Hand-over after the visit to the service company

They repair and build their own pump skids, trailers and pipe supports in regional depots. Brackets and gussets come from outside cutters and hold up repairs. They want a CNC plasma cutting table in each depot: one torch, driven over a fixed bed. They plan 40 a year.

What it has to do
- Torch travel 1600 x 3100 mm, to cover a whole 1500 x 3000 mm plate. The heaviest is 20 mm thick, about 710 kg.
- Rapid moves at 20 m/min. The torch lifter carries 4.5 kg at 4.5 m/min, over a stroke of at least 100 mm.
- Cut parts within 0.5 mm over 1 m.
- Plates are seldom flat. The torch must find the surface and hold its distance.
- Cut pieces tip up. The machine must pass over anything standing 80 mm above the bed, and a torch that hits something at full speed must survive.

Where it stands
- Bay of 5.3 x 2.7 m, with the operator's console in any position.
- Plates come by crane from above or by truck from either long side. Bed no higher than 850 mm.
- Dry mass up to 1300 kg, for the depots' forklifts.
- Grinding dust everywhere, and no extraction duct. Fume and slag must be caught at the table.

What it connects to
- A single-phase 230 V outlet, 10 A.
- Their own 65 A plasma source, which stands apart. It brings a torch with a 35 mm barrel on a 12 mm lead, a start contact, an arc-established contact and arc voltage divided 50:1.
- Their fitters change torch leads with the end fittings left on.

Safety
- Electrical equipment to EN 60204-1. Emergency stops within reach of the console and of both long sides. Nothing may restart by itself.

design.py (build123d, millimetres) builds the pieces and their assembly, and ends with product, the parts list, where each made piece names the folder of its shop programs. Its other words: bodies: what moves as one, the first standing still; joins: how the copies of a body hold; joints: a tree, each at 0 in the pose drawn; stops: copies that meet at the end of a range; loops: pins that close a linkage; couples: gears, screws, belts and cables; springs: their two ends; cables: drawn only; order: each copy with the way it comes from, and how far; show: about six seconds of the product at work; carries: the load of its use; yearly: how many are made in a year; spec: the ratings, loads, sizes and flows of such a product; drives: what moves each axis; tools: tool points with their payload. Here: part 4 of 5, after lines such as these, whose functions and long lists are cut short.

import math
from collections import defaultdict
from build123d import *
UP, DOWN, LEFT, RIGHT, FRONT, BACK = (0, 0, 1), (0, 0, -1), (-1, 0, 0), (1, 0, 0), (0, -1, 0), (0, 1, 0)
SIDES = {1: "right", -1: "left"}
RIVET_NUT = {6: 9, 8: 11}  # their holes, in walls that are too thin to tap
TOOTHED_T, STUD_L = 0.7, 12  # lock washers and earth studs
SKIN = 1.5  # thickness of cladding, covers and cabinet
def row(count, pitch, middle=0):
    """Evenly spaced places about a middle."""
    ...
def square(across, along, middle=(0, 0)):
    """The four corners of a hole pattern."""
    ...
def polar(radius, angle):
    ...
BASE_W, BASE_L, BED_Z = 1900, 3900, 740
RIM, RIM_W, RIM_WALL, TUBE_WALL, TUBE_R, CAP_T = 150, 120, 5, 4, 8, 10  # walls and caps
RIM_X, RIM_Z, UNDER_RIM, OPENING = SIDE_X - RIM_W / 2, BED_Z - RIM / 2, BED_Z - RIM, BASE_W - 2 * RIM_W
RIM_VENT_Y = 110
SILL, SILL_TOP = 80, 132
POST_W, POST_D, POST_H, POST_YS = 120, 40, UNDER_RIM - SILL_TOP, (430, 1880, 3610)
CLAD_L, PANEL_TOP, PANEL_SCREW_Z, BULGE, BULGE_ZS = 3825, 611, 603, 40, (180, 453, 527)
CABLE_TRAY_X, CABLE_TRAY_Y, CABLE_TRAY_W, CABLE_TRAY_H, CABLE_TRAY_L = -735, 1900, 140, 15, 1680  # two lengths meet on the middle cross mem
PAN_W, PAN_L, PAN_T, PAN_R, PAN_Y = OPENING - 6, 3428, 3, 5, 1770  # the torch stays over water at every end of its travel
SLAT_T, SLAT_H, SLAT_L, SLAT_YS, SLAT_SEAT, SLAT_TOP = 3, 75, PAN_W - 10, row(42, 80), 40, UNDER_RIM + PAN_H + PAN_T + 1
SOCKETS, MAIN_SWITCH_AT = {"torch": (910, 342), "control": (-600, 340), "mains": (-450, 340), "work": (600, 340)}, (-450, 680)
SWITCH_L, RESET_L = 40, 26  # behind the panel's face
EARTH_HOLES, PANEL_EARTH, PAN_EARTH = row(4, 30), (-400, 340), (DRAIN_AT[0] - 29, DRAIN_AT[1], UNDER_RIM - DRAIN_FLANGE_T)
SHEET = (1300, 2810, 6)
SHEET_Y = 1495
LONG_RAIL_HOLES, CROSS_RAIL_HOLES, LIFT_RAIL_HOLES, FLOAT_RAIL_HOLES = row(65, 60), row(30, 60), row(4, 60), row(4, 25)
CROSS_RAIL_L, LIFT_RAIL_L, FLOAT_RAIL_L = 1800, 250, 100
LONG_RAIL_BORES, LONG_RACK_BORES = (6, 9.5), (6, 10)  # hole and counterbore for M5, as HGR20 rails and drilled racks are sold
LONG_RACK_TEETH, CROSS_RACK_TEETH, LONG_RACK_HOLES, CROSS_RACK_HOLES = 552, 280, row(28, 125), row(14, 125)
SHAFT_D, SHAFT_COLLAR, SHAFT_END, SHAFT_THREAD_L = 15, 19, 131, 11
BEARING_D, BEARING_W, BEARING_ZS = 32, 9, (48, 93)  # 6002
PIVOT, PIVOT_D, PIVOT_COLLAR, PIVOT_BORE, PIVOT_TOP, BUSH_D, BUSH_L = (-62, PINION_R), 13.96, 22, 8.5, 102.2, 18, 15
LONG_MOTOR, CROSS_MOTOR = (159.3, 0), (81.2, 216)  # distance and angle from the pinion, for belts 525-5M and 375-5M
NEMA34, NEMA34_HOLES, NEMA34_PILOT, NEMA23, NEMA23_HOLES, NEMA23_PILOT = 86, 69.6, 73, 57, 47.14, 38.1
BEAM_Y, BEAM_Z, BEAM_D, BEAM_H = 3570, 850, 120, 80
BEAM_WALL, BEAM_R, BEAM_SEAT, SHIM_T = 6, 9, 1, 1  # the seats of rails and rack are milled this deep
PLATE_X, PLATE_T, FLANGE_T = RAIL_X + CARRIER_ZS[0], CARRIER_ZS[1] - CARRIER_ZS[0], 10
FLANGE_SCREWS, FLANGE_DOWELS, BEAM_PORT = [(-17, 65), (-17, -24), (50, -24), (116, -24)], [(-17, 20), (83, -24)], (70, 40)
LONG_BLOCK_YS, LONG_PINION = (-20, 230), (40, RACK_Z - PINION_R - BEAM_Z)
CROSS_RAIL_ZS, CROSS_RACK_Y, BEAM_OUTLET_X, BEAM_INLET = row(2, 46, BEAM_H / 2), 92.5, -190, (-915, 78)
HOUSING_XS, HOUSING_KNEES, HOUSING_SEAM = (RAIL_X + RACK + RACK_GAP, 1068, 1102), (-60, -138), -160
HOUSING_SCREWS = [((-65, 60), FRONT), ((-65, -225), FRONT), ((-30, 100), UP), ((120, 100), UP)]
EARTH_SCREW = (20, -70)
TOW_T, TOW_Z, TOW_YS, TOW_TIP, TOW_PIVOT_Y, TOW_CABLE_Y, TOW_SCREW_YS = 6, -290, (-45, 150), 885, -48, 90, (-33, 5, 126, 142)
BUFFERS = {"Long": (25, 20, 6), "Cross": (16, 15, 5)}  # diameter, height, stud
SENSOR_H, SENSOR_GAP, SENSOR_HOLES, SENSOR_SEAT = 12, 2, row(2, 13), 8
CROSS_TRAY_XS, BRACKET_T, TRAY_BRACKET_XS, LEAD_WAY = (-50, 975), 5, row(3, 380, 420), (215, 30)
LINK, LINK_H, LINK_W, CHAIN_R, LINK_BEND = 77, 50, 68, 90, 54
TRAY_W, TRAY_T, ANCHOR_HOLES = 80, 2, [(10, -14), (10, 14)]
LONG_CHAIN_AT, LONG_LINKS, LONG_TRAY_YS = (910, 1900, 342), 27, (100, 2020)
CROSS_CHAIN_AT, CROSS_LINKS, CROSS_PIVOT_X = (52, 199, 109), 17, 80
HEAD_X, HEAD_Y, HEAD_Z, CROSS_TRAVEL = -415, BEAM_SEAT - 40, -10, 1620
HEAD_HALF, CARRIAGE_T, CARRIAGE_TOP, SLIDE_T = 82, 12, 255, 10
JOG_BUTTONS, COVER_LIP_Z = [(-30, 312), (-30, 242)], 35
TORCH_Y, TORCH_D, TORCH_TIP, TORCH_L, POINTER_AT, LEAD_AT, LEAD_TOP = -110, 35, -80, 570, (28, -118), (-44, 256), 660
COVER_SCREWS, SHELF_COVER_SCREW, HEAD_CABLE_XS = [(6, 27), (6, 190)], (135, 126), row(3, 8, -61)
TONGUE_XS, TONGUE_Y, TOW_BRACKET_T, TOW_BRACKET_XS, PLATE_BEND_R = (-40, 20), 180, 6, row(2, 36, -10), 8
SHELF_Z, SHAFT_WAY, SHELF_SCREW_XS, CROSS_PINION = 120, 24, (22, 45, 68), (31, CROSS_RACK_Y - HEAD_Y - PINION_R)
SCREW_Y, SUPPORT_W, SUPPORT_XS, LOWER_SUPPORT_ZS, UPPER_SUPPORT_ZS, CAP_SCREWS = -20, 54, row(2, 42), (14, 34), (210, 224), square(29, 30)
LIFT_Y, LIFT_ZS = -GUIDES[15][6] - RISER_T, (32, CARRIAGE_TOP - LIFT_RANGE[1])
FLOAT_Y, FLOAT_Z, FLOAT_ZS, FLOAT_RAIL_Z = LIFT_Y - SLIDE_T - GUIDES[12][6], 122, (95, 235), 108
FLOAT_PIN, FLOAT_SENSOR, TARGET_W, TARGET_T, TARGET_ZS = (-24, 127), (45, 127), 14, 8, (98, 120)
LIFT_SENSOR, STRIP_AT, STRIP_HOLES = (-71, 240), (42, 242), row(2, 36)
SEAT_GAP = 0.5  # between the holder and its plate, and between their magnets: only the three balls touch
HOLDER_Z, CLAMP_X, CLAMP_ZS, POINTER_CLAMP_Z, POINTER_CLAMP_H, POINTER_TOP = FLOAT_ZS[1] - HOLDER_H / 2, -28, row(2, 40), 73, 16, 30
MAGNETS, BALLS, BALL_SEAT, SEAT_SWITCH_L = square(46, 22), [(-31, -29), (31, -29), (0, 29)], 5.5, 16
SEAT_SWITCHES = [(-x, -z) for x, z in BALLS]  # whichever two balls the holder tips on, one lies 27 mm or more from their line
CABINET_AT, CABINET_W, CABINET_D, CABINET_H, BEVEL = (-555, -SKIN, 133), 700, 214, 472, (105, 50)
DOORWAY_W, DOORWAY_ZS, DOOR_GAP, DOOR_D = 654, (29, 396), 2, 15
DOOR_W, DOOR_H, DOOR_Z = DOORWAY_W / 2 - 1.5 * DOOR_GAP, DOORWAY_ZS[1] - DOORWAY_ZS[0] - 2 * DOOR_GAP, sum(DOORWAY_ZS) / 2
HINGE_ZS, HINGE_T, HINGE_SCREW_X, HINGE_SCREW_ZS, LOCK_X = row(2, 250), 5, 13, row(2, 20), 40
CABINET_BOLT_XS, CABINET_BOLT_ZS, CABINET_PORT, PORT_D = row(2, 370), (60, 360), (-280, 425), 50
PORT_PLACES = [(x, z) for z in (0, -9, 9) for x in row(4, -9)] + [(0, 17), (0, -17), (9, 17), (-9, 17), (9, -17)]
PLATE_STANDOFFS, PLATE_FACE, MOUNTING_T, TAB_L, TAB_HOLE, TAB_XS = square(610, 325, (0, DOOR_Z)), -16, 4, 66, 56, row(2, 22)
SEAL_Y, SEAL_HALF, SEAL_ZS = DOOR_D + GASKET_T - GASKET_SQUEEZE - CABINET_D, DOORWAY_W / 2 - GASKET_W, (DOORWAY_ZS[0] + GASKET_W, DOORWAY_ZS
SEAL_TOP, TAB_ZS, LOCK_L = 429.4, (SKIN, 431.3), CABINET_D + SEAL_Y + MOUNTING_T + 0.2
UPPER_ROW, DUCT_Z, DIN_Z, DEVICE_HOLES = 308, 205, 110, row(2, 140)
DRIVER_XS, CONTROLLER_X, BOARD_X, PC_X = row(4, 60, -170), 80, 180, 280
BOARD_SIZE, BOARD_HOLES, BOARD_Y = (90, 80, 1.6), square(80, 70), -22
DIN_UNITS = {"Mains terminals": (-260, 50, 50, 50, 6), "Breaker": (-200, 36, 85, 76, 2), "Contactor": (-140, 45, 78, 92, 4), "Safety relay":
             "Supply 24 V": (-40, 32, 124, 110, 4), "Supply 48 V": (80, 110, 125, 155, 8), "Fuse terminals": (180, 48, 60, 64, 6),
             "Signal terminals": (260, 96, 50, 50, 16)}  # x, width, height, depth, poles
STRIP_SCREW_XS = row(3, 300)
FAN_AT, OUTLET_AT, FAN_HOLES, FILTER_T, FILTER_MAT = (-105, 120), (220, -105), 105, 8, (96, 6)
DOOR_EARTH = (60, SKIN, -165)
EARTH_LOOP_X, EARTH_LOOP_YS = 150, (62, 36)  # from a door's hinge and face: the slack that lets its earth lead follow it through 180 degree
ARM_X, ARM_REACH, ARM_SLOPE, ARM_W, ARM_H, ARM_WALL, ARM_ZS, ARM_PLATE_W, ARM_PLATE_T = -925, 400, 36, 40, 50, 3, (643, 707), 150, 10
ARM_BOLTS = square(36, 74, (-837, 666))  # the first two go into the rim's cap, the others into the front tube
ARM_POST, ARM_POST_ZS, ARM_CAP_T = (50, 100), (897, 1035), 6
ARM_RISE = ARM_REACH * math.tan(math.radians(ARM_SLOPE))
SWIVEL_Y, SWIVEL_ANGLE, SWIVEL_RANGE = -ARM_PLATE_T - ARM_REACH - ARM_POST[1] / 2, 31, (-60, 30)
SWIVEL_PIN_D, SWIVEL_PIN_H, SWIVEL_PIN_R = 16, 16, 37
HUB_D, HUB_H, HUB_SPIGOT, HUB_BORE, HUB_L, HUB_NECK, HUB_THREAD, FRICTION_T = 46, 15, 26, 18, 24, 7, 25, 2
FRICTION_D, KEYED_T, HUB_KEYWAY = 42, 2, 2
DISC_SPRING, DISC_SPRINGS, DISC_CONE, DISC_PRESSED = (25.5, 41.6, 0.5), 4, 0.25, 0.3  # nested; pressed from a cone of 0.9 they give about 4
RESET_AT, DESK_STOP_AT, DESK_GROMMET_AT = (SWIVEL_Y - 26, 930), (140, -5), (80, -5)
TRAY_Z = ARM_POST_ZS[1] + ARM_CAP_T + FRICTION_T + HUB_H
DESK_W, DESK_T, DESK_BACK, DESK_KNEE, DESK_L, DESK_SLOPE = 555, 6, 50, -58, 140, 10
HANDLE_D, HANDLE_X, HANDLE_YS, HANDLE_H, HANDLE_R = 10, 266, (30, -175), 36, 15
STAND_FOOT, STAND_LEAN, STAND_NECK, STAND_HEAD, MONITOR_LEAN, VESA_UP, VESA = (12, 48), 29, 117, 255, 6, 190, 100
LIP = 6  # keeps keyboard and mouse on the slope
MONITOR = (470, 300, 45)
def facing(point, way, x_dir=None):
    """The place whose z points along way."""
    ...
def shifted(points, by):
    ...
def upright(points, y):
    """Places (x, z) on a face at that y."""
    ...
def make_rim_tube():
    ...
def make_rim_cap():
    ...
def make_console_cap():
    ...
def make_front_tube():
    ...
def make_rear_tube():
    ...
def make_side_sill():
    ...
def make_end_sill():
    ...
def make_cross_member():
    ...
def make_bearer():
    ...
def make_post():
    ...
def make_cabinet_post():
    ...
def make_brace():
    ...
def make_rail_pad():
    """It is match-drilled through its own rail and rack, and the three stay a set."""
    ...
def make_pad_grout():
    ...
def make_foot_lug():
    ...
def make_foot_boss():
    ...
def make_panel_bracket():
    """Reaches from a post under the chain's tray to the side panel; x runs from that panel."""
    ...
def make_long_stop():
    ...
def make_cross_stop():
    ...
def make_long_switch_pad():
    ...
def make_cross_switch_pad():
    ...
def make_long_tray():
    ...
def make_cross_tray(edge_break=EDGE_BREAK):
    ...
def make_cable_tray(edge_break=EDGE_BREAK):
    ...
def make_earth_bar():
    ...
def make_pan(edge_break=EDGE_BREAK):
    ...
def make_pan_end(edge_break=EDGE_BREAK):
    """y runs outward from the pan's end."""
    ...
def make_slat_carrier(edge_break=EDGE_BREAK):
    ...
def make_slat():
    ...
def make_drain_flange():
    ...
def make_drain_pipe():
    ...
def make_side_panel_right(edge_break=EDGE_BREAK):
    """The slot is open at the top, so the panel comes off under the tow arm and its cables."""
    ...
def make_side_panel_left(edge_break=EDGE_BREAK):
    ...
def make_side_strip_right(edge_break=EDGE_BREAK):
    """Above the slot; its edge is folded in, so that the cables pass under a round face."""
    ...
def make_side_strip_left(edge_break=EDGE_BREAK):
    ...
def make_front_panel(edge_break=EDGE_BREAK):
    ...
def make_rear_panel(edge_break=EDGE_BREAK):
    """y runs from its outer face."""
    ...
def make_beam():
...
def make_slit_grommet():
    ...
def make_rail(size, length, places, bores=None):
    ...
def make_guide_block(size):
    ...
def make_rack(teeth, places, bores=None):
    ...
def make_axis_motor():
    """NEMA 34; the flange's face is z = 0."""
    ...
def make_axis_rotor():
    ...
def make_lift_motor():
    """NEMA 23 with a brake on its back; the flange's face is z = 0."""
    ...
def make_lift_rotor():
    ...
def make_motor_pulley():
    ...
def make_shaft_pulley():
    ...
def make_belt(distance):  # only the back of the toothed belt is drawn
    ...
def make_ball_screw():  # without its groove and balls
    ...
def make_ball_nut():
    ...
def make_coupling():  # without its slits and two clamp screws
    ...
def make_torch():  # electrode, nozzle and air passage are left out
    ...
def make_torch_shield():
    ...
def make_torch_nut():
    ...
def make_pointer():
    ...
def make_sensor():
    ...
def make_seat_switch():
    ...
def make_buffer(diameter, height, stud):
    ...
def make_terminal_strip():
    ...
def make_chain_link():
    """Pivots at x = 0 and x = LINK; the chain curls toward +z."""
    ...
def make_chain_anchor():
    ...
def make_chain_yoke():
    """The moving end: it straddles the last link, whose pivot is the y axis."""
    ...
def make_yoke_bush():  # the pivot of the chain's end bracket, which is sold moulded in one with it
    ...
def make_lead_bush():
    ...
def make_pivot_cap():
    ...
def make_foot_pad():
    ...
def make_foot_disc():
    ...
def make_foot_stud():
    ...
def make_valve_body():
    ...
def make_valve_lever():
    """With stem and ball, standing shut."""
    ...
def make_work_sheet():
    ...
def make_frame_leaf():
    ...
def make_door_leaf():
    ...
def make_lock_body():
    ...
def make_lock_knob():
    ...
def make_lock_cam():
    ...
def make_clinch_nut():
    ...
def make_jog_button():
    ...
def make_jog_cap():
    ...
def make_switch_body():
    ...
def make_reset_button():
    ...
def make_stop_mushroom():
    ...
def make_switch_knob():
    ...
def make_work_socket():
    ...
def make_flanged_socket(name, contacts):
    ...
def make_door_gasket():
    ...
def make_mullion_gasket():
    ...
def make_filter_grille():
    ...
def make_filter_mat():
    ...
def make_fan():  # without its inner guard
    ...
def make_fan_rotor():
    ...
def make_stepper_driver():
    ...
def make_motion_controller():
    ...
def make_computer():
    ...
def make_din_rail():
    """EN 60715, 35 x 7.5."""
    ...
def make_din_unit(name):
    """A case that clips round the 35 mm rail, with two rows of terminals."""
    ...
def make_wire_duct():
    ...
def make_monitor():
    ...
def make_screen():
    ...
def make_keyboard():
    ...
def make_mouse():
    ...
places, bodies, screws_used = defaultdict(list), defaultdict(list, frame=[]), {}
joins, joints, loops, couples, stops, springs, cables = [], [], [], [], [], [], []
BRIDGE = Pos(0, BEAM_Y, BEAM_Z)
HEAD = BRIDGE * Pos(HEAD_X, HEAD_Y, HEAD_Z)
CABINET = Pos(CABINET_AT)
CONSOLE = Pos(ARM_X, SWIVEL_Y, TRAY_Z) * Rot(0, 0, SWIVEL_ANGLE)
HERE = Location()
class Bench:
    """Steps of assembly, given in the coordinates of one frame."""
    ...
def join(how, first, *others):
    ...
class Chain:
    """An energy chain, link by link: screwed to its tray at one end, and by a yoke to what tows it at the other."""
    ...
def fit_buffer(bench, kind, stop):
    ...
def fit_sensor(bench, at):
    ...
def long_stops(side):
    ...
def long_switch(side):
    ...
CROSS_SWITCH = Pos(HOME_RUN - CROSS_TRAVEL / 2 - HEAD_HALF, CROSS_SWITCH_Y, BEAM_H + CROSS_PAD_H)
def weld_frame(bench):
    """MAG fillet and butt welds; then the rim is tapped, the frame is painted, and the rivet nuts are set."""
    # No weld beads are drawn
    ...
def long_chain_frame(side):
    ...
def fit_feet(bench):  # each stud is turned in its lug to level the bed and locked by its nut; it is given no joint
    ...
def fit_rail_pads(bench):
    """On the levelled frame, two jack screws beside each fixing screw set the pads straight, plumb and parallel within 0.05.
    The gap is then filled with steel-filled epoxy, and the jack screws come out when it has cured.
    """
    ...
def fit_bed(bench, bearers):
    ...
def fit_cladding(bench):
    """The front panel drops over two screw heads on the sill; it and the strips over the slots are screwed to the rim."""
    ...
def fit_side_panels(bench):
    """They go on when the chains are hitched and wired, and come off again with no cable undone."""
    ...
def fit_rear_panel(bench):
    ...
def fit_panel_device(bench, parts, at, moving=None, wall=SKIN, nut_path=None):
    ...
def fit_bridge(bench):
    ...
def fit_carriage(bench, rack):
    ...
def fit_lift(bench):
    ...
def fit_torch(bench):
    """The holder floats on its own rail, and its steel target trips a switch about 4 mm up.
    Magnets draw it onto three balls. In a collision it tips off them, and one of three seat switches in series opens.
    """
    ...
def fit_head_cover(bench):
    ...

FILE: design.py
def fit_housings(bench):
    for side, name in SIDES.items():
        housing = Bench(BRIDGE * Pos(side * HOUSING_XS[0], 0), "bridge")
        band, trough = housing.one(f"Housing band {name}"), housing.one(f"Housing trough {name}", HERE, DOWN)
        join("weld", band, trough)
        join("weld", housing.one(f"Housing face {name}", HERE, (side, 0, 0)), band, trough)
        fit_panel_device(housing, ["Stop button", "Stop mushroom"], housing_stop(side))
        bench.take(f"{name} housing", housing, (side, 0, 0))
        for place, way in HOUSING_SCREWS:
            bench.screws("Button", 4, 10, [(side * (PLATE_X + PLATE_T / 2), *place)], way)


def fill_mounting_plate():
    panel = Bench(CABINET * Pos(0, PLATE_FACE))
    plate = panel.one("Mounting plate")
    pillars = shifted(BOARD_HOLES, (BOARD_X, UPPER_ROW))
    join("press", plate, *panel.many("Standoff M3x10", [facing(p, FRONT) for p in upright(pillars, MOUNTING_T)], BACK, 15))
    panel.one("Interface board", facing((BOARD_X, BOARD_Y - PLATE_FACE, UPPER_ROW), FRONT, RIGHT), FRONT)
    panel.screws("Cap", 3, 8, upright(pillars, BOARD_Y - PLATE_FACE - BOARD_SIZE[2]), FRONT)
    panel.many("Stepper driver", [(x, 0, UPPER_ROW) for x in DRIVER_XS], FRONT)
    panel.one("Motion controller", (CONTROLLER_X, 0, UPPER_ROW), FRONT)
    panel.one("Computer", (PC_X, 0, UPPER_ROW), FRONT)
    panel.screws("Button", 4, 10, upright(DEVICE_SCREWS, -3), FRONT)
    panel.one("Wire duct", (0, 0, DUCT_Z), FRONT)
    rail = panel.one("Mounting rail", (0, 0, DIN_Z), FRONT)
    panel.screws("Button", 4, 10, [(x, y, z) for x in STRIP_SCREW_XS for y, z in ((-2, DUCT_Z), (-1, DIN_Z))], FRONT)
    for piece, (x, *_) in DIN_UNITS.items():
        join("clamp", panel.one(piece, (x, 0, DIN_Z), RIGHT, 400 - x), rail)
    return panel


def fit_filter(bench, at, screw_length):
    bench = bench.at(bench.frame * at)
    bench.put([bench.copy("Filter grille"), bench.copy("Filter mat")], UP, 20)
    bench.screws("Button", 4, screw_length, [(*p, FILTER_T) for p in square(FAN_HOLES, FAN_HOLES)], UP)

def fit_cabinet(bench):
    box, half = bench.aside(), CABINET_W / 2
    wrap = box.one("Cabinet wrap")
    jambs = [(x, SKIN - CABINET_D, DOOR_Z + z) for x in row(2, DOORWAY_W + 2 * HINGE_SCREW_X) for z in HINGE_SCREWS]
    join("press", wrap, *box.many("Clinch nut M4", [facing(p, BACK) for p in jambs], BACK, 10))
    seal, tab_y = box.one("Seal frame", (0, SEAL_Y, 0), BACK, 200), SEAL_Y + MOUNTING_T
    join("weld", wrap, seal, *box.many("Mullion tab", [Pos(0, tab_y, TAB_ZS[0]), Pos(0, tab_y, TAB_ZS[1]) * Rot(0, 180, 0)], BACK))
    back = box.one("Cabinet back", HERE, BACK)
    join("weld", wrap, back)
    join("weld", box.one("Cabinet side left", (-half, 0, 0), LEFT), wrap, back, seal)
    join("weld", box.one("Cabinet side right", (half - SKIN, 0, 0), RIGHT), wrap, back, seal)
    join("press", back, *box.many("Standoff M6x12", [facing(p, FRONT) for p in upright(PLATE_STANDOFFS, 0)], BACK, 20))
    fit_filter(box, facing(OUTLET_AT, DOWN, RIGHT), 16)
    box.many("Nut M4", [(*p, SKIN) for p in square(FAN_HOLES, FAN_HOLES, OUTLET_AT)], UP, 60)
    bench.take("cabinet", box, FRONT)
    bench.screws("Button", 8, 16, [(x, -SKIN, z) for x in CABINET_BOLT_XS for z in CABINET_BOLT_ZS], FRONT)
    bench.one("Cabinet grommet", facing((CABINET_PORT[0], -SKIN, CABINET_PORT[1]), BACK), FRONT, 15)
    bench.take("control panel", fill_mounting_plate(), FRONT, 250)
    bench.locked_screws(6, 12, upright(PLATE_STANDOFFS, PLATE_FACE), FRONT)
    fan = facing((SKIN - half, *FAN_AT), RIGHT, BACK)
    bench.put([bench.copy("Fan", fan), bench.copy("Fan rotor", fan)], path=[(34, 0, 0), (0, -200, 0)])
    fit_filter(bench, facing((-half, *FAN_AT), LEFT, BACK), 40)
    for y, z in square(FAN_HOLES, FAN_HOLES, FAN_AT):
        bench.one("Nut M4", facing((SKIN + 25 - half, y, z), RIGHT), path=[(12, 0, 0), (0, -200, 0)])
    mullion = bench.one("Mullion", (0, SEAL_Y, 0), FRONT)
    bench.screws("Button", 4, 10, upright(MULLION_SCREWS, SEAL_Y), FRONT)
    gasket = bench.one("Door gasket", (0, SEAL_Y, 0), FRONT)
    join("glue", seal, gasket)
    join("glue", mullion, bench.one("Mullion gasket", (0, SEAL_Y, 0), FRONT))
    for side, name in SIDES.items():
        frame = CABINET * Pos(side * DOORWAY_W / 2, -CABINET_D, DOOR_Z) * Rot(0, 90 + 90 * side, 0)
        door, lock = Bench(frame, f"{name} door"), f"{name} lock"
        leaf = door.one("Door")
        door.earth_stud(leaf, DOOR_EARTH, BACK)
        door.earth_nut(DOOR_EARTH, BACK)
        wire_door(door)
        join("press", leaf, *door.many("Clinch nut M4", [facing((HINGE_SCREW_X, SKIN, z), BACK) for z in HINGE_SCREWS], BACK, 10))
        for z in HINGE_ZS:
            leaves = door.put([door.copy("Door leaf", (0, -HINGE_T, z)), door.copy("Frame leaf", (0, -HINGE_T, z), "frame")], FRONT, 15)
        door.screws("Button", 4, 8, [(HINGE_SCREW_X, -HINGE_T / 2, z) for z in HINGE_SCREWS], FRONT)
        barrel = door.at(frame * facing((DOORWAY_W / 2 - LOCK_X, 0, 0), FRONT, RIGHT))
        parts = fit_panel_device(barrel, ["Lock body", "Lock knob"], HERE, lock)
        barrel.one("Lock cam", Rot(0, 0, -90), DOWN, 10, lock)  # drawn unlocked: a quarter turn takes it 12 mm behind the mullion
        barrel.screws("Button", 5, 10, [(0, 0, -LOCK_L - 3)], DOWN, lock)
        bench.take(f"{name} door", door, FRONT, 60)
        jamb = bench.at(frame)
        jamb.screws("Button", 4, 8, [(-HINGE_SCREW_X, -HINGE_T / 2, z) for z in HINGE_SCREWS], FRONT)
        jamb.joint(door.body, "hinge", "frame", (0, -HINGE_T, HINGE_ZS[0]), DOWN, range=[0, 180])
        barrel.joint(lock, "hinge", door.body, (0, 0, 0), UP, range=[0, 90], holds_by=parts)
        stops.append({"joint": door.body, "at": 0, "between": [leaf, gasket]})
        stops.append({"joint": door.body, "at": 180, "between": leaves})


def fit_console(bench):
    arm, top = bench.aside(), ARM_POST_ZS[1]
    plate = arm.one("Arm plate", (-RIM_X, 0, RIM_Z))
    slope = (0, -ARM_REACH, ARM_RISE)
    tubes = arm.many("Arm tube", [facing((ARM_X, -ARM_PLATE_T - ARM_REACH / 2, z + ARM_RISE / 2), LEFT, slope) for z in ARM_ZS], LEFT)
    post = arm.one("Arm post", facing((ARM_X, SWIVEL_Y, sum(ARM_POST_ZS) / 2), BACK, UP), FRONT)
    cap = arm.one("Arm cap", (ARM_X, SWIVEL_Y, top))
    join("weld", plate, *tubes)
    join("weld", post, cap, *tubes)
    pin = arm.one("Swivel pin", (ARM_X, SWIVEL_Y - SWIVEL_PIN_R, top + ARM_CAP_T), UP, 15)
    join("weld", cap, pin)
    bench.take("console arm", arm, FRONT)
    bench.screws("Cap", 8, 25, upright(ARM_BOLTS, -ARM_PLATE_T), FRONT)

    console, swivel = Bench(CONSOLE, "console"), bench.at(CONSOLE, "console")
    desk, hub = console.one("Desk"), console.one("Swivel hub", (0, 0, -HUB_H), DOWN)
    join("weld", desk, hub, console.one("Monitor stand"), *console.many("Handle", [(side * HANDLE_X, 0, 0) for side in SIDES]))
    disc = console.one("Stop disc", HERE, DOWN)
    join("weld", desk, disc, console.one("Desk lip", SLOPE * Pos(0, -DESK_L)))
    washer = swivel.one("Friction washer", (0, 0, -HUB_H - FRICTION_T))
    swivel.take("desk", console)
    under = top - TRAY_Z - FRICTION_T
    swivel.one("Friction washer", (0, 0, under), DOWN, 150)
    swivel.one("Keyed washer", (0, 0, under - KEYED_T), DOWN, 150)
    stack = [under - KEYED_T - DISC_CONE - DISC_SPRING[2] * (k + 1) for k in range(DISC_SPRINGS)]
    for z in stack:
        swivel.one("Disc spring", (0, 0, z), DOWN, 150)
    swivel.one("Swivel nut", (0, 0, stack[-1] - 7), DOWN, 150)
    swivel.one("Lead grommet", facing((*DESK_GROMMET_AT, DESK_T), DOWN), UP, 15)
    fit_panel_device(swivel, ["Stop button", "Stop mushroom"], Pos(*DESK_STOP_AT, DESK_T), wall=DESK_T)
    fit_panel_device(bench, ["Reset button"], facing((ARM_X - ARM_POST[0] / 2, *RESET_AT), LEFT, UP), wall=ARM_WALL, nut_path=[(0, 0, -RESET_L), (-80, 0, 0)])
    screen = swivel.at(CONSOLE * VESA_FACE * Pos(0, VESA_UP))
    screen.put([screen.copy("Monitor"), screen.copy("Screen")])
    screen.screws("Button", 4, 10, [(*p, -DESK_T) for p in square(VESA, VESA)], DOWN)
    for piece, x in (("Keyboard", -60), ("Mouse", 165)):
        join("rests", swivel.one(piece, SLOPE * Pos(x, LIP + 55 - DESK_L)), desk)
    swivel.joint("console", "hinge", "frame", (0, 0, top + ARM_CAP_T / 2 - TRAY_Z), UP, range=SWIVEL_RANGE, holds_by=[washer, cap])
    stops.extend({"joint": "console", "at": at, "between": [disc, pin]} for at in SWIVEL_RANGE)


def cable(diameter, colour, *runs):  # drawn to the unit that it feeds, without its cores, lugs, plugs and ties
    cables.append({"d": diameter, "finish": f"{colour} plastic", "through": [point for run in runs for point in run]})


def wire_door(door):
    """The earth lead, from the nearest screw of the mounting plate through a loose loop to the door's stud."""
    x, z = DOORWAY_W / 2 + PLATE_STANDOFFS[0][0], PLATE_STANDOFFS[0][1] - DOOR_Z
    (x1, y1, z1), (out, home) = DOOR_EARTH, EARTH_LOOP_YS
    way = [(x, CABINET_D + PLATE_FACE - 6, z), (x, out, z), (EARTH_LOOP_X, out, z1), (EARTH_LOOP_X, home, z1), (x1, home, z1), (x1, y1 + STUD_L, z1)]
    cable(3, "green", door.run(way, 12, "frame")[:-2], door.run(way, 12)[-2:])


def wire_cabinet():
    """Leads of two to five cores from unit to unit, through the slots of the duct."""
    cabinet, wall = Bench(CABINET), 40 - CABINET_W / 2
    top = {piece: (x, DIN_Z + height / 2) for piece, (x, _, height, *_) in DIN_UNITS.items()}
    top.update({"Controller": (CONTROLLER_X, UPPER_ROW - 63), "Controller inputs": (CONTROLLER_X + 40, UPPER_ROW - 63), "Controller outputs": (CONTROLLER_X - 40, UPPER_ROW - 63),
                "Computer": (PC_X, UPPER_ROW - 63), **{f"Driver {k}": (x, UPPER_ROW - 63) for k, x in enumerate(DRIVER_XS)},
                **{f"Board {k}": (x, UPPER_ROW - 30) for k, x in enumerate(row(3, 20, BOARD_X))}})
    leads = [("Supply 24 V", "Board 0", "blue", -26, 0), ("Controller inputs", "Board 1", "grey", -26, 7), ("Safety relay", "Board 2", "red", -26, -7),
             ("Breaker", "Contactor", "black", -32, -12), ("Supply 24 V", "Controller", "blue", -32, 0), ("Controller inputs", "Signal terminals", "grey", -32, 7),
             ("Breaker", "Supply 24 V", "black", -38, -12), ("Controller", "Computer", "grey", -38, 12), ("Contactor", "Supply 48 V", "black", -43, -12),
             ("Safety relay", "Contactor", "red", -50, -12), ("Supply 24 V", "Safety relay", "blue", -56, -12), ("Supply 24 V", "Computer", "blue", -71, -12),
             ("Safety relay", "Controller inputs", "yellow", -62, -12), ("Mains terminals", "Breaker", "black", -44, -12),
             ("Supply 24 V", "Fuse terminals", "blue", -38, -6), ("Fuse terminals", "Signal terminals", "blue", -43, -6)]
    for k in range(len(DRIVER_XS)):
        leads += [("Fuse terminals", f"Driver {k}", "red", -49 - 5 * k, 0), ("Controller outputs", f"Driver {k}", "grey", -29 - 5 * k, 12)]
    for start, end, colour, y, z in leads:
        (x0, z0), (x1, z1) = top[start], top[end]
        cable(4, colour, cabinet.run([(x0, y, z0), (x0, y, DUCT_Z + z), (x1, y, DUCT_Z + z), (x1, y, z1)], 12))
    (x, z), (x1, z1) = top["Supply 48 V"], top["Fuse terminals"]
    cable(8, "red", cabinet.run([(x + 40, -55, 2 * DIN_Z - z), (x + 40, -55, 20), (x1, -55, 20), (x1, -55, 2 * DIN_Z - z1)], 24))
    x, z = top["Supply 24 V"]
    cable(4, "black", cabinet.run([(x, -100, 2 * DIN_Z - z), (x, -100, 20), (wall - 25, -100, 20), (wall - 25, -100, FAN_AT[1] - 60)], 12))
    (x, z), (x1, z1) = top["Mains terminals"], PLATE_STANDOFFS[0]
    cable(3, "green", cabinet.run([(x - 20, -40, 2 * DIN_Z - z), (x - 20, -40, z1), (x1, -40, z1), (x1, PLATE_FACE - 6, z1)], 10))


def wire_machine(left, right, cross):
    base, cabinet, bridge, head = Bench(), Bench(CABINET), Bench(BRIDGE, "bridge"), Bench(HEAD, "carriage")
    floor, upper_run, slot = SILL_TOP + TRAY_T + 4, LONG_CHAIN_AT[2] + 2 * CHAIN_R - BEAM_Z, TOW_Z + TOW_T + 5
    socket_y, tray_end = CLAD_L + SKIN - 20, CABLE_TRAY_Y + CABLE_TRAY_L + 20
    port = iter(PORT_PLACES)

    def out_of_cabinet(start, radius, *onward):
        """From the top of a unit through the grommet in the cabinet's back, and on inside the base."""
        dx, dz = next(port)
        x, z = CABINET_PORT[0] + dx, CABINET_PORT[1] + dz
        inside = [*start, (*start[-1][:2], z), (x, start[-1][1], z)]
        if abs(start[-1][0] - x) < 2 * radius:
            inside = [(x, *start[0][1:]), inside[-1]]
        return base.run([*[cabinet.point(p) for p in inside], cabinet.point((x, RIM_VENT_Y + dz, z)), *onward], radius)

    def to_bridge(start, lane, layer=0):
        x, y, z, rise = lane - LONG_CHAIN_AT[0], LONG_TRAY_YS[1], LONG_CHAIN_AT[2] + layer, TOW_CABLE_Y + lane + layer
        first = out_of_cabinet(start, 21, (lane - 770, 120, floor + abs(layer)), (lane - 770, y + 120 + layer, floor + abs(layer)), (x, y + 120 + layer, z), (x, y, z))
        return first + left.lane(lane, layer), [(x, 30, upper_run - layer), (x, rise, upper_run - layer), (x, rise, slot - layer), (-1030, rise, slot - layer)]

    def to_motor(side, y):
        motor_y = LONG_PINION[0] + LONG_MOTOR[0]
        return [(side * 1030, y, -110), (side * 1030, motor_y, -110), (side * 1030, motor_y, LONG_PINION[1] + NEMA34 / 2)]

    drivers = [[(x - 6, -60 - 10 * k, UPPER_ROW + 63)] for k, x in enumerate(DRIVER_XS)]
    inputs = [[(CONTROLLER_X + dx, y, UPPER_ROW + 63)] for dx, y in ((-30, -40), (0, -50), (30, -60))]
    lanes, (port_y, port_z) = row(6, 7.6), BEAM_PORT
    fixed, rise = to_bridge(drivers[0], lanes[5])
    cable(7, "grey", fixed, bridge.run(rise + to_motor(-1, rise[-1][1]), 21))
    fixed, rise = to_bridge(drivers[1], lanes[1])
    cable(7, "grey", fixed, bridge.run(rise + [(side * 1030, port_y + lanes[1], port_z) for side in (-1, 1)] + to_motor(1, port_y + lanes[1]), 21))

    strip_x, strip_z = STRIP_AT
    on_head = [(drivers[2], (4, -2.5), -20, [(40, 38, 244), (40, 38, 172), (CROSS_PINION[0] + polar(*CROSS_MOTOR)[0] + NEMA34 / 2, 38, 172)]),
               (drivers[3], (0, 4.5), -12.5, [(-10, 35, 252), (-10, 35, 320), (-10, SCREW_Y + NEMA23 / 2, 320)]),
               (inputs[0], (-4, -2.5), -5, [(strip_x + 10, 110, strip_z - 4), (strip_x + 10, CARRIAGE_T + 16, strip_z - 4)])]
    for lane, x, (start, (da, db), side_by_side, last) in zip(lanes[2:], HEAD_CABLE_XS[::-1], on_head):
        fixed, rise = to_bridge(start, lane)
        y, z = CROSS_CHAIN_AT[1] + side_by_side, CROSS_CHAIN_AT[2]
        in_beam = [(-1030, port_y + lane, port_z + db), (BEAM_OUTLET_X + da, port_y + lane, port_z + db), (BEAM_OUTLET_X + da, y, port_z + db), (-130, y, z + 12), (CROSS_TRAY_XS[0], y, z + 4)]
        y, z, low = y - HEAD_Y, z + 2 * CHAIN_R - HEAD_Z, SHELF_Z + PLATE_T + 6
        down = [(-10, y, z), (x, y, z), (x, TONGUE_Y + 6, 255), (x, TONGUE_Y + 6, low), (x, 120, low), (x, 120, last[0][2])]
        cable(7, "grey", fixed, bridge.run(rise + in_beam, 21), cross.lane(side_by_side), head.run(down + last, 21))

    earth_x, earth_z = PLATE_STANDOFFS[1]
    bar = [(x, POST_YS[2], SILL_TOP + 11) for x in EARTH_HOLES]
    above = [(x, y, z + 40) for x, y, z in bar]
    cable(7, "green", out_of_cabinet([(earth_x, PLATE_FACE - 4, earth_z + 5)], 8, (-735, 120, floor), (-735, tray_end, floor), (bar[1][0], bar[1][1] + 100, above[1][2]), above[1], bar[1]))
    x, y = lanes[0] - LONG_CHAIN_AT[0], TOW_CABLE_Y + lanes[0]
    cable(7, "green", base.run([bar[0], above[0], (-700, 3400, above[0][2]), (x, 2600, LONG_CHAIN_AT[2]), (x, LONG_TRAY_YS[1], LONG_CHAIN_AT[2])], 21), left.lane(lanes[0]),
          bridge.run([(x, 30, upper_run), (x, y, upper_run), (x, y, slot), (-1030, y, slot), (-1030, y, EARTH_SCREW[1]), (-1030, *EARTH_SCREW), (-PLATE_X - PLATE_T - 5, *EARTH_SCREW)], 21))
    x, z = SOCKETS["work"]
    cable(9, "black", base.run([(x, socket_y, z), (x, 3750, z), above[3], bar[3]], 27))
    cable(9, "black", base.run([bar[2], (*bar[2][:2], 400), (*PAN_EARTH[:2], 400), (*PAN_EARTH[:2], PAN_EARTH[2] - STUD_L)], 27))
    for side, start in zip(SIDES, inputs[1:]):
        x, y, z = (long_switch(side) * Pos(10.5, 0, SENSOR_H / 2)).position
        cable(4, "black", out_of_cabinet(start, 12, (side * 4 - 720, 120, floor), (side * 4 - 720, y, floor), (x - side * 60, y, floor), (x - side * 60, y, z), (x, y, z)))
    x, z = SOCKETS["control"]
    cable(6, "black", out_of_cabinet([(BOARD_X, -28, UPPER_ROW + 30)], 18, (-705, 120, floor), (-705, tray_end, floor), (x, 3740, z), (x, socket_y, z)))

    def to_post(start, dx, dy, *onward):
        """Through the rim and the upper arm tube into the console's post."""
        x, z = ARM_X + dx, ARM_ZS[1] + dy
        return out_of_cabinet(start, 12, (dx - RIM_X, RIM_VENT_Y + dy, UNDER_RIM - 22), (dx - RIM_X, RIM_VENT_Y + dy, z), (x, 50, z), (x, -ARM_PLATE_T, z),
                              (x, -ARM_PLATE_T - ARM_REACH, z + ARM_RISE), (x, SWIVEL_Y + dy, z + ARM_RISE), *onward or [(x, SWIVEL_Y + dy, TRAY_Z - 10)])

    console = Bench(CONSOLE, "console")
    sockets = [(VESA_FACE * Pos(x, VESA_UP - MONITOR[1] / 2, MONITOR[2] - 10)).position for x in (-4, 4)]
    lasts = [[(p.X, 2, 30), (p.X, p.Y - 10, p.Z - 30), p] for p in sockets] + [[(-3, -4, 22), (SLOPE * Pos(0, LIP + 110 - DESK_L, 4)).position]]
    for (dx, dy), y, last in zip(((-3, 2), (3, 2), (-3, -3)), (-45, -55, -65), lasts):
        cable(4, "black", to_post([(PC_X, y, UPPER_ROW + 63)], dx, dy), console.run([(last[0][0], last[0][1], 4), *last], 12))

    fixed, rise = to_bridge([(CONTROLLER_X + 45, -35, UPPER_ROW + 63)], 0, -6)
    x, y, z = (CROSS_SWITCH * Pos(-10.5, 0, SENSOR_H / 2)).position
    cable(3, "black", fixed, bridge.run(rise + [(-1030, port_y, port_z + 14), (-950, port_y, port_z + 14), (*BEAM_INLET, port_z + 14), (*BEAM_INLET, z), (x, y, z)], 9))
    (x, z), terminals = SOCKETS["mains"], (CABINET_PORT[0], -65, DIN_Z)
    to_switch = [[(MAIN_SWITCH_AT[0] + dx, y, MAIN_SWITCH_AT[1]) for y in (3740, CLAD_L + SKIN - SWITCH_L)] for dx in (-5, 5)]
    cable(8, "black", cabinet.run([terminals, (terminals[0], -135, DIN_Z), (terminals[0], -135, DUCT_Z)], 24),
          out_of_cabinet([(terminals[0], -135, UPPER_ROW)], 24, (-690, 120, floor), (-690, tray_end + 80, floor), (x - 20, 3740, z - 60), *to_switch[0]))
    cable(8, "black", base.run([(x - 5, socket_y, z), (x - 5, 3740, z), *to_switch[1]], 24))
    cable(3, "green", base.run([(x + 7, socket_y, z), (x + 7, socket_y - 20, z), *[p for y in (socket_y - 20, CLAD_L - 5) for p in upright([PANEL_EARTH], y)]], 9))

    x, _, height, depth, _ = DIN_UNITS["Safety relay"]
    relay = [[(x + dx, y, DIN_Z + height / 2 - 8) for y in (PLATE_FACE + 8 - depth, dx / 2 - 152)] for dx in row(3, 15, -3.75)]
    (x, y), x1, low = DESK_STOP_AT, DESK_GROMMET_AT[0], DESK_T - SWITCH_L
    cable(4, "black", to_post(relay[0], 3, -3), console.run([(3, -4, 4), (3, -4, 21), (x1, y, 21), (x1, y, low + 8), (x - 11, y, low + 8)], 12))
    x, (y, z) = ARM_X - ARM_POST[0] / 2 + RESET_L - 6, RESET_AT
    cable(4, "blue", to_post(relay[1], 0, 7, (x, SWIVEL_Y + 7, z), (x, y + 11, z)))
    fixed, rise = to_bridge(relay[2], 7.6, -7)
    (x, y, z), (_, y1, z1) = ((Pos(HOUSING_XS[0], 0) * housing_stop(1) * Pos(0, 0, -SWITCH_L - back)).position for back in (0, 25))
    cable(5, "yellow", fixed, bridge.run(rise + [(-1030, rise[-1][1], -60), (-x - 4, y1, z1), (-x - 4, y, z)], 15))
    ends = [[(side * (x - 4), y, z), (side * (x - 4), y1, z1), (side * (x - 4), port_y, port_z - 14)] for side in (-1, 1)]
    cable(5, "yellow", bridge.run(ends[0] + ends[1][::-1], 15))

    def from_strip(dx, z, *onward):
        return head.run([(strip_x + dx, 22, strip_z + 9), (strip_x + dx, 22, z), *onward], 9)

    cable(3, "black", from_strip(-10, 272, (LIFT_SENSOR[0], 22, 272), (LIFT_SENSOR[0], -6, 272), (LIFT_SENSOR[0], -6, LIFT_SENSOR[1] + 10.5)))
    for dx, x, (y, z) in zip((4, 10), (72, 76), JOG_BUTTONS):  # with a loop that lets the shell be drawn off and unplugged
        cable(3, "black", from_strip(dx, 268, (x, 70, 268), (x, 125, 268), (x, 125, 245), (x, 35, 245), (x, 35, 277), (x, y, 277), (x, y, z + math.copysign(11, 277 - z))))

    def hanging(dx, x, y, z):  # from here to the slide a lead is coiled
        return from_strip(dx, z, (x, y, z), (x, y, z - 15))

    (x, z), y = FLOAT_SENSOR, LIFT_Y - SLIDE_T - 6
    cable(3, "black", hanging(-5, 58, y, 340), head.run([(x + 13, y, z + 55), (x, y, z + 25), (x, y, z + 10.5)], 9, "lift"))
    y = FLOAT_Y - SLIDE_T - SEAT_GAP + SEAT_SWITCH_L + 1
    seats = upright(shifted(SEAT_SWITCHES, (0, HOLDER_Z)), y)
    cable(3, "black", hanging(7, 48, -95, 346), head.run([(48, -95, HOLDER_Z), (48, -95, HOLDER_Z - 15), (48, y, HOLDER_Z - 15), (48, *seats[0][1:]), seats[0]], 9, "float"))
    for pair in zip(seats, seats[1:] + seats[:1]):
        cable(3, "black", head.run(pair, 9, "float"))
    (x, y), z = POINTER_AT, POINTER_CLAMP_Z + POINTER_TOP
    cable(3, "black", hanging(0, 56, y, 352), head.run([(56, y, z + 60), (56, y, z + 20), (x, y, z + 20), (x, y, z)], 9, "float"))

    (x, z), y, top = SOCKETS["torch"], HEAD_Y + LEAD_AT[1], CROSS_CHAIN_AT[2] + 2 * CHAIN_R - HEAD_Z
    under_tray = [(x, 30, upper_run), (x, 70, upper_run), (x + 15, 105, slot + 1), (1042, 105, slot + 1), (1042, 105, -50), (1042, 205, -50), (950, LEAD_WAY[0], -40),
                  (860, *LEAD_WAY), (-130, *LEAD_WAY), (-130, y, CROSS_CHAIN_AT[2] + 8), (CROSS_TRAY_XS[0], y, CROSS_CHAIN_AT[2] + 2)]
    y -= HEAD_Y
    arch = [["carriage", head.point((LEAD_AT[0] / 2, (y + TORCH_Y) / 2, LEAD_TOP)), [0.13, -0.99, 0]], ["float", head.point((0, TORCH_Y, TORCH_TIP + TORCH_L)), DOWN]]
    cable(12, "black", base.run([(x, socket_y, z), (x, LONG_TRAY_YS[1], z)], 36), right.lane(0), bridge.run(under_tray, 36), cross.lane(y - CROSS_CHAIN_AT[1] + HEAD_Y),
          head.run([(-5, y, top), (*LEAD_AT, top), (*LEAD_AT, 500)], 36), arch)


shop = Bench()
frame_bearers = weld_frame(shop)
fit_feet(shop)
bed_slats = fit_bed(shop, frame_bearers)
fit_rail_pads(shop)
long_buffers = {side: [fit_buffer(shop, "Long", stop) for stop in long_stops(side)] for side in SIDES}
for switch in map(long_switch, SIDES):
    fit_sensor(shop, switch)
long_chains = {side: Chain(f"{name} chain", shop.at(long_chain_frame(side)), LONG_LINKS, "bridge", LONG_CHAIN_AT[1] - BEAM_Y - TOW_PIVOT_Y) for side, name in SIDES.items()}
fit_cladding(shop)
bridge_motors, cross_rack = fit_bridge(shop)
fit_rear_panel(shop)
fit_side_panels(shop)
cross_motor = fit_carriage(shop.at(HEAD, "carriage"), cross_rack)
lift_motor = fit_lift(shop.at(HEAD, "carriage"))
fit_torch(shop.at(HEAD, "float"))
cross_chain = Chain("cross chain", shop.at(BRIDGE * Pos(CROSS_CHAIN_AT), "bridge"), CROSS_LINKS, "carriage", HEAD_X + CROSS_PIVOT_X - CROSS_CHAIN_AT[0], capped=True)
fit_head_cover(shop.at(HEAD, "carriage"))
fit_housings(shop.at(BRIDGE, "bridge"))
fit_cabinet(shop.at(CABINET))
fit_console(shop)
join("rests", shop.one("Work sheet", (0, SHEET_Y, SLAT_TOP), FRONT), *[slat for slat, y in zip(bed_slats, SLAT_YS) if PAN_Y + y < SHEET_Y + SHEET[1] / 2])
wire_cabinet()
wire_machine(long_chains[-1], long_chains[1], cross_chain)
join("glue", "Cabinet grommet-1", shop.at(CABINET).one("Port seal", (CABINET_PORT[0], -SKIN - 2, CABINET_PORT[1]), in_place="poured"))  # packed in by hand


def traverse(start, end, seconds):
    """A straight move (carriage, bridge), in steps short enough for the chains to roll link by link."""
    count = math.ceil(max(abs(b - a) for a, b in zip(start, end)) / 75)
    steps = [[a + (b - a) * k / count for a, b in zip(start, end)] for k in range(count + 1)]
    return [{"move": {"carriage": x, "bridge": y, **cross_chain.roll(x0, x), **long_chains[1].roll(-y0, -y), **long_chains[-1].roll(-y0, -y)}, "seconds": seconds / count, "steady": True}
            for (x0, y0), (x, y) in zip(steps, steps[1:])]


CUT_LINE = [(800, -1700), (200, -1700), (500, -1250), (800, -1700)]
show = [{"move": {"left lock": 90, "right lock": 90, "lift": 70}, "seconds": 0.5}, *traverse((0, 0), CUT_LINE[0], 2.3), {"move": {"lift": -7}, "seconds": 0.6},
        *[step for a, b in zip(CUT_LINE, CUT_LINE[1:]) for step in traverse(a, b, 0.9)], {"move": {"lift": 70}, "seconds": 0.5}]


def copies(name, piece):
    return [at * piece for at in places[name]]


if __name__ == "__main__":
    assembly = Compound(children=[
        *copies("Rim tube", make_rim_tube()),  # Rim tube
        *copies("Rim cap", make_rim_cap()),  # Rim cap
        *copies("Console cap", make_console_cap()),  # Console cap
        *copies("Front tube", make_front_tube()),  # Front tube
        *copies("Rear tube", make_rear_tube()),  # Rear tube
        *copies("Side sill", make_side_sill()),  # Side sill
        *copies("End sill", make_end_sill()),  # End sill
        *copies("Cross member", make_cross_member()),  # Cross member
        *copies("Bearer", make_bearer()),  # Bearer
        *copies("Post", make_post()),  # Post
        *copies("Cabinet post", make_cabinet_post()),  # Cabinet post
        *copies("Brace", make_brace()),  # Brace
        *copies("Rail pad", make_rail_pad()),  # Rail pad
        *copies("Long stop", make_long_stop()),  # Long stop
        *copies("Long switch pad", make_long_switch_pad()),  # Long switch pad
        *copies("Long tray", make_long_tray()),  # Long tray
        *copies("Cable tray", make_cable_tray()),  # Cable tray
        *copies("Panel bracket", make_panel_bracket()),  # Panel bracket
        *copies("End plate", make_end_plate()),  # End plate
        *copies("Tow arm", make_tow_arm()),  # Tow arm
        *copies("Tow bracket", make_tow_bracket()),  # Tow bracket
        *copies("Arm plate", make_arm_plate()),  # Arm plate
        *copies("Arm tube", make_arm_tube()),  # Arm tube
        *copies("Arm post", make_arm_post()),  # Arm post
        *copies("Arm cap", make_arm_cap()),  # Arm cap
        *copies("Swivel pin", make_swivel_pin()),  # Swivel pin
        *copies("Foot lug", make_foot_lug()),  # Foot lug
        *copies("Foot boss", make_foot_boss()),  # Foot boss
        *copies("Beam", make_beam()),  # Beam
        *copies("Beam flange", make_beam_flange()),  # Beam flange
        *copies("Flange shim", make_flange_shim()),  # Flange shim
        *copies("Tray bracket", make_tray_bracket()),  # Tray bracket
        *copies("Cross stop", make_cross_stop()),  # Cross stop
        *copies("Cross switch pad", make_cross_switch_pad()),  # Cross switch pad
        *copies("Cross tray", make_cross_tray()),  # Cross tray
        *copies("Pan", make_pan()),  # Pan
        *copies("Pan end", make_pan_end()),  # Pan end
        *copies("Slat carrier", make_slat_carrier()),  # Slat carrier
        *copies("Drain flange", make_drain_flange()),  # Drain flange
        *copies("Drain pipe", make_drain_pipe()),  # Drain pipe
        *copies("Swivel hub", make_swivel_hub()),  # Swivel hub
        *copies("Stop disc", make_stop_disc()),  # Stop disc
        *copies("Desk", make_desk()),  # Desk
        *copies("Desk lip", make_desk_lip()),  # Desk lip
        *copies("Handle", make_handle()),  # Handle
        *copies("Monitor stand", make_monitor_stand()),  # Monitor stand
        *copies("Slat", make_slat()),  # Slat
        *copies("Long motor plate", make_long_motor_plate()),  # Long motor plate
        *copies("Cross motor plate", make_cross_motor_plate()),  # Cross motor plate
        *copies("Spring post", make_spring_post()),  # Spring post
        *copies("Shelf", make_shelf()),  # Shelf
        *copies("Shelf cheek", make_shelf_cheek()),  # Shelf cheek
        *copies("Striker", make_striker()),  # Striker
        *copies("Bearing cap", make_bearing_cap()),  # Bearing cap
        *copies("Home flag", make_home_flag()),  # Home flag
        *copies("Float target", make_float_target()),  # Float target
        *copies("Spatter guard", make_spatter_guard()),  # Spatter guard
        *copies("Keyed washer", make_keyed_washer()),  # Keyed washer
        *copies("Inner spacer", make_inner_spacer()),  # Inner spacer
        *copies("Outer spacer", make_outer_spacer()),  # Outer spacer
        *copies("Side panel right", make_side_panel_right()),  # Side panel right
        *copies("Side panel left", make_side_panel_left()),  # Side panel left
        *copies("Side strip right", make_side_strip_right()),  # Side strip right
        *copies("Side strip left", make_side_strip_left()),  # Side strip left
        *copies("Front panel", make_front_panel()),  # Front panel
        *copies("Rear panel", make_rear_panel()),  # Rear panel
        *copies("Cabinet wrap", make_cabinet_wrap()),  # Cabinet wrap
        *copies("Cabinet back", make_cabinet_back()),  # Cabinet back
        *copies("Cabinet side left", make_cabinet_side_left()),  # Cabinet side left
        *copies("Cabinet side right", make_cabinet_side_right()),  # Cabinet side right
        *copies("Seal frame", make_seal_frame()),  # Seal frame
        *copies("Mullion tab", make_mullion_tab()),  # Mullion tab
        *copies("Mullion", make_mullion()),  # Mullion

        *copies("Door", make_door()),  # Door
        *copies("Housing face right", make_housing_face_right()),  # Housing face right
        *copies("Housing face left", make_housing_face_left()),  # Housing face left
        *copies("Housing band right", make_housing_band_right()),  # Housing band right
        *copies("Housing band left", make_housing_band_left()),  # Housing band left
        *copies("Housing trough right", make_housing_trough_right()),  # Housing trough right
        *copies("Housing trough left", make_housing_trough_left()),  # Housing trough left
        *copies("Head wrap", make_head_wrap()),  # Head wrap
        *copies("Head hood", make_head_hood()),  # Head hood
        *copies("Head side left", make_head_side_left()),  # Head side left
        *copies("Head side right", make_head_side_right()),  # Head side right
        *copies("Mounting plate", make_mounting_plate()),  # Mounting plate
        *copies("Swing block right", make_swing_block_right()),  # Swing block right
        *copies("Swing block left", make_swing_block_left()),  # Swing block left
        *copies("Carriage plate", make_carriage_plate()),  # Carriage plate
        *copies("Lower support", make_lower_support()),  # Lower support
        *copies("Upper support", make_upper_support()),  # Upper support
        *copies("Nut block", make_nut_block()),  # Nut block
        *copies("Lift motor mount", make_lift_motor_mount()),  # Lift motor mount
        *copies("Riser", make_riser()),  # Riser
        *copies("Lift plate", make_lift_plate()),  # Lift plate
        *copies("Float plate", make_float_plate()),  # Float plate
        *copies("Torch holder", make_torch_holder()),  # Torch holder
        *copies("Pointer clamp", make_pointer_clamp()),  # Pointer clamp
        *copies("Pinion guard", make_pinion_guard()),  # Pinion guard
        *copies("Pinion", make_pinion()),  # Pinion
        *copies("Pinion shaft", make_pinion_shaft()),  # Pinion shaft
        *copies("Pivot sleeve", make_pivot_sleeve()),  # Pivot sleeve
        *copies("Mesh spring", make_mesh_spring()),  # Mesh spring
        *copies("Earth bar", make_earth_bar()),  # Earth bar
        *copies("Friction washer", make_friction_washer()),  # Friction washer
        *copies("Interface board", make_interface_board()),  # Interface board
        *copies("Pad grout", make_pad_grout()),  # Pad grout
        *copies("Long rail", make_rail(20, BASE_L, LONG_RAIL_HOLES, LONG_RAIL_BORES)),  # Long rail
        *copies("Long block", make_guide_block(20)),  # Long block
        *copies("Cross rail", make_rail(15, CROSS_RAIL_L, CROSS_RAIL_HOLES)),  # Cross rail
        *copies("Cross block", make_guide_block(15)),  # Cross block
        *copies("Lift rail", make_rail(15, LIFT_RAIL_L, LIFT_RAIL_HOLES)),  # Lift rail
        *copies("Lift block", make_guide_block(15)),  # Lift block
        *copies("Float rail", make_rail(12, FLOAT_RAIL_L, FLOAT_RAIL_HOLES)),  # Float rail
        *copies("Float block", make_guide_block(12)),  # Float block
        *copies("Long rack", make_rack(LONG_RACK_TEETH, LONG_RACK_HOLES, LONG_RACK_BORES)),  # Long rack
        *copies("Cross rack", make_rack(CROSS_RACK_TEETH, CROSS_RACK_HOLES)),  # Cross rack
        *copies("Axis motor", make_axis_motor()),  # Axis motor
        *copies("Axis rotor", make_axis_rotor()),  # Axis rotor
        *copies("Lift motor", make_lift_motor()),  # Lift motor
        *copies("Lift rotor", make_lift_rotor()),  # Lift rotor
        *copies("Motor pulley", make_motor_pulley()),  # Motor pulley
        *copies("Shaft pulley", make_shaft_pulley()),  # Shaft pulley
        *copies("Long belt", make_belt(LONG_MOTOR[0])),  # Long belt
        *copies("Cross belt", make_belt(CROSS_MOTOR[0])),  # Cross belt
        *copies("Shaft bearing inner", ring(SHAFT_D, 20.4, BEARING_W)),  # Shaft bearing inner
        *copies("Shaft bearing outer", ring(21, BEARING_D, BEARING_W)),  # Shaft bearing outer
        *copies("Upper bearing inner", ring(10, 16.4, 9)),  # Upper bearing inner
        *copies("Upper bearing outer", ring(17, 30, 9)),  # Upper bearing outer
        *copies("Lower bearing inner", ring(10, 16.8, 14)),  # Lower bearing inner
        *copies("Lower bearing outer", ring(17, 30, 14)),  # Lower bearing outer
        *copies("Pivot bush", ring(14, BUSH_D + 0.04, BUSH_L)),  # Pivot bush
        *copies("Pivot washer", ring(8.4, 24, 2)),  # Pivot washer
        *copies("Shaft washer", ring(5.3, 20, 1.5)),  # Shaft washer
        *copies("Toothed washer M5", ring(5.3, 10, TOOTHED_T)),  # Toothed washer M5
        *copies("Toothed washer M6", ring(6.4, 11, TOOTHED_T)),  # Toothed washer M6
        *copies("Rivet nut M6", ring(6, RIVET_NUT[6], 14)),  # Rivet nut M6
        *copies("Rivet nut M8", ring(8, RIVET_NUT[8], 16)),  # Rivet nut M8
        *copies("Weld stud", make_weld_stud()),  # Weld stud
        *copies("Nut M6", make_nut(6, 10, 5.2)),  # Nut M6
        *copies("Nut M4", make_nut(4, 7, 3.2)),  # Nut M4
        *copies("Thin nut M6", make_nut(6, 10, 3)),  # Thin nut M6
        *copies("Flange nut M5", make_flange_nut()),  # Flange nut M5
        *copies("Washer M4", ring(4.3, 9, 0.8)),  # Washer M4
        *copies("Washer M5", ring(5.3, 10, 1)),  # Washer M5
        *copies("Key", make_key()),  # Key
        *copies("Ball screw", make_ball_screw()),  # Ball screw
        *copies("Ball nut", make_ball_nut()),  # Ball nut
        *copies("Bearing nut", ring(10, 16, 8)),  # Bearing nut
        *copies("Coupling", make_coupling()),  # Coupling
        *copies("Torch", make_torch()),  # Torch
        *copies("Torch shield", make_torch_shield()),  # Torch shield
        *copies("Torch nut", make_torch_nut()),  # Torch nut
        *copies("Laser pointer", make_pointer()),  # Laser pointer
        *copies("Magnet", make_magnet()),  # Magnet
        *copies("Ball", make_ball()),  # Ball
        *copies("Inductive switch", make_sensor()),  # Inductive switch
        *copies("Seat switch", make_seat_switch()),  # Seat switch
        *copies("Long buffer", make_buffer(*BUFFERS["Long"])),  # Long buffer
        *copies("Cross buffer", make_buffer(*BUFFERS["Cross"])),  # Cross buffer
        *copies("Terminal strip", make_terminal_strip()),  # Terminal strip
        *copies("Chain anchor", make_chain_anchor()),  # Chain anchor
        *copies("Chain link", make_chain_link()),  # Chain link
        *copies("Pivot cap", make_pivot_cap()),  # Pivot cap
        *copies("Chain yoke", make_chain_yoke()),  # Chain yoke
        *copies("Yoke bush", make_yoke_bush()),  # Yoke bush
        *copies("Lead bush", make_lead_bush()),  # Lead bush
        *copies("Foot pad", make_foot_pad()),  # Foot pad
        *copies("Foot disc", make_foot_disc()),  # Foot disc
        *copies("Foot stud", make_foot_stud()),  # Foot stud
        *copies("Drain valve", make_valve_body()),  # Drain valve
        *copies("Valve lever", make_valve_lever()),  # Valve lever
        *copies("Work sheet", make_work_sheet()),  # Work sheet
        *copies("Grommet", make_grommet(25, RIM_WALL)),  # Grommet
        *copies("Beam grommet", make_grommet(25, BEAM_WALL)),  # Beam grommet
        *copies("Slit grommet", make_slit_grommet()),  # Slit grommet
        *copies("Lead grommet", make_grommet(10, BEAM_WALL)),  # Lead grommet
        *copies("Cabinet grommet", make_grommet(PORT_D, 2 * SKIN)),  # Cabinet grommet
        *copies("Port seal", make_port_seal()),  # Port seal
        *copies("Door gasket", make_door_gasket()),  # Door gasket
        *copies("Mullion gasket", make_mullion_gasket()),  # Mullion gasket
        *copies("Frame leaf", make_frame_leaf()),  # Frame leaf
        *copies("Door leaf", make_door_leaf()),  # Door leaf
        *copies("Lock body", make_lock_body()),  # Lock body
        *copies("Lock knob", make_lock_knob()),  # Lock knob
        *copies("Lock cam", make_lock_cam()),  # Lock cam
        *copies("Panel nut", make_nut(22, 27, 4)),  # Panel nut
        *copies("Jog button", make_jog_button()),  # Jog button
        *copies("Jog cap", make_jog_cap()),  # Jog cap
        *copies("Stop button", make_switch_body()),  # Stop button
        *copies("Stop mushroom", make_stop_mushroom()),  # Stop mushroom
        *copies("Reset button", make_reset_button()),  # Reset button
        *copies("Main switch", make_switch_body()),  # Main switch
        *copies("Switch knob", make_switch_knob()),  # Switch knob
        *copies("Torch socket", make_flanged_socket("torch", 5)),  # Torch socket
        *copies("Control socket", make_flanged_socket("control", 7)),  # Control socket
        *copies("Work socket", make_work_socket()),  # Work socket
        *copies("Mains socket", make_flanged_socket("mains", 3)),  # Mains socket
        *copies("Fan", make_fan()),  # Fan
        *copies("Fan rotor", make_fan_rotor()),  # Fan rotor
        *copies("Filter grille", make_filter_grille()),  # Filter grille
        *copies("Filter mat", make_filter_mat()),  # Filter mat
        *copies("Stepper driver", make_stepper_driver()),  # Stepper driver
        *copies("Motion controller", make_motion_controller()),  # Motion controller
        *copies("Computer", make_computer()),  # Computer
        *copies("Wire duct", make_wire_duct()),  # Wire duct
        *copies("Mounting rail", make_din_rail()),  # Mounting rail
        *copies("Mains terminals", make_din_unit("Mains terminals")),  # Mains terminals
        *copies("Breaker", make_din_unit("Breaker")),  # Breaker
        *copies("Contactor", make_din_unit("Contactor")),  # Contactor
        *copies("Safety relay", make_din_unit("Safety relay")),  # Safety relay
        *copies("Supply 24 V", make_din_unit("Supply 24 V")),  # Supply 24 V
        *copies("Supply 48 V", make_din_unit("Supply 48 V")),  # Supply 48 V
        *copies("Fuse terminals", make_din_unit("Fuse terminals")),  # Fuse terminals
        *copies("Signal terminals", make_din_unit("Signal terminals")),  # Signal terminals
        *copies("Swivel nut", ring(HUB_THREAD, 38, 7)),  # Swivel nut
        *copies("Disc spring", make_disc_spring()),  # Disc spring
        *copies("Monitor", make_monitor()),  # Monitor
        *copies("Screen", make_screen()),  # Screen
        *copies("Keyboard", make_keyboard()),  # Keyboard
        *copies("Mouse", make_mouse()),  # Mouse
        *copies("Dowel 6x20", make_dowel(20)),  # Dowel 6x20
        *copies("Dowel 6x30", make_dowel(30)),  # Dowel 6x30
        *copies("Nut M5", make_nut(5, 8, 4.7)),  # Nut M5
        *copies("Nut M16", make_nut(16, 24, 14.8)),  # Nut M16
        *copies("Clinch nut M4", make_clinch_nut()),  # Clinch nut M4
        *copies("Standoff M3x10", ring(3, 4.2, 10)),  # Standoff M3x10
        *copies("Standoff M6x12", ring(6, 8.7, 12)),  # Standoff M6x12
        *copies("Button screw M4x8", make_screw("Button", 4, 8)),  # Button screw M4x8
        *copies("Button screw M4x10", make_screw("Button", 4, 10)),  # Button screw M4x10
        *copies("Button screw M4x16", make_screw("Button", 4, 16)),  # Button screw M4x16
        *copies("Button screw M4x40", make_screw("Button", 4, 40)),  # Button screw M4x40
        *copies("Button screw M5x10", make_screw("Button", 5, 10)),  # Button screw M5x10
        *copies("Button screw M5x12", make_screw("Button", 5, 12)),  # Button screw M5x12
        *copies("Button screw M5x16", make_screw("Button", 5, 16)),  # Button screw M5x16
        *copies("Button screw M5x25", make_screw("Button", 5, 25)),  # Button screw M5x25
        *copies("Button screw M6x16", make_screw("Button", 6, 16)),  # Button screw M6x16
        *copies("Button screw M8x16", make_screw("Button", 8, 16)),  # Button screw M8x16
        *copies("Cap screw M3x8", make_screw("Cap", 3, 8)),  # Cap screw M3x8
        *copies("Cap screw M3x10", make_screw("Cap", 3, 10)),  # Cap screw M3x10
        *copies("Cap screw M3x16", make_screw("Cap", 3, 16)),  # Cap screw M3x16
        *copies("Cap screw M3x20", make_screw("Cap", 3, 20)),  # Cap screw M3x20
        *copies("Cap screw M4x12", make_screw("Cap", 4, 12)),  # Cap screw M4x12
        *copies("Cap screw M4x16", make_screw("Cap", 4, 16)),  # Cap screw M4x16
        *copies("Cap screw M4x20", make_screw("Cap", 4, 20)),  # Cap screw M4x20
        *copies("Cap screw M4x35", make_screw("Cap", 4, 35)),  # Cap screw M4x35
        *copies("Cap screw M5x8", make_screw("Cap", 5, 8)),  # Cap screw M5x8
        *copies("Cap screw M5x12", make_screw("Cap", 5, 12)),  # Cap screw M5x12
        *copies("Cap screw M5x16", make_screw("Cap", 5, 16)),  # Cap screw M5x16
        *copies("Cap screw M5x18", make_screw("Cap", 5, 18)),  # Cap screw M5x18
        *copies("Cap screw M5x20", make_screw("Cap", 5, 20)),  # Cap screw M5x20
        *copies("Cap screw M5x30", make_screw("Cap", 5, 30)),  # Cap screw M5x30
        *copies("Cap screw M5x50", make_screw("Cap", 5, 50)),  # Cap screw M5x50
        *copies("Cap screw M6x12", make_screw("Cap", 6, 12)),  # Cap screw M6x12
        *copies("Cap screw M6x16", make_screw("Cap", 6, 16)),  # Cap screw M6x16
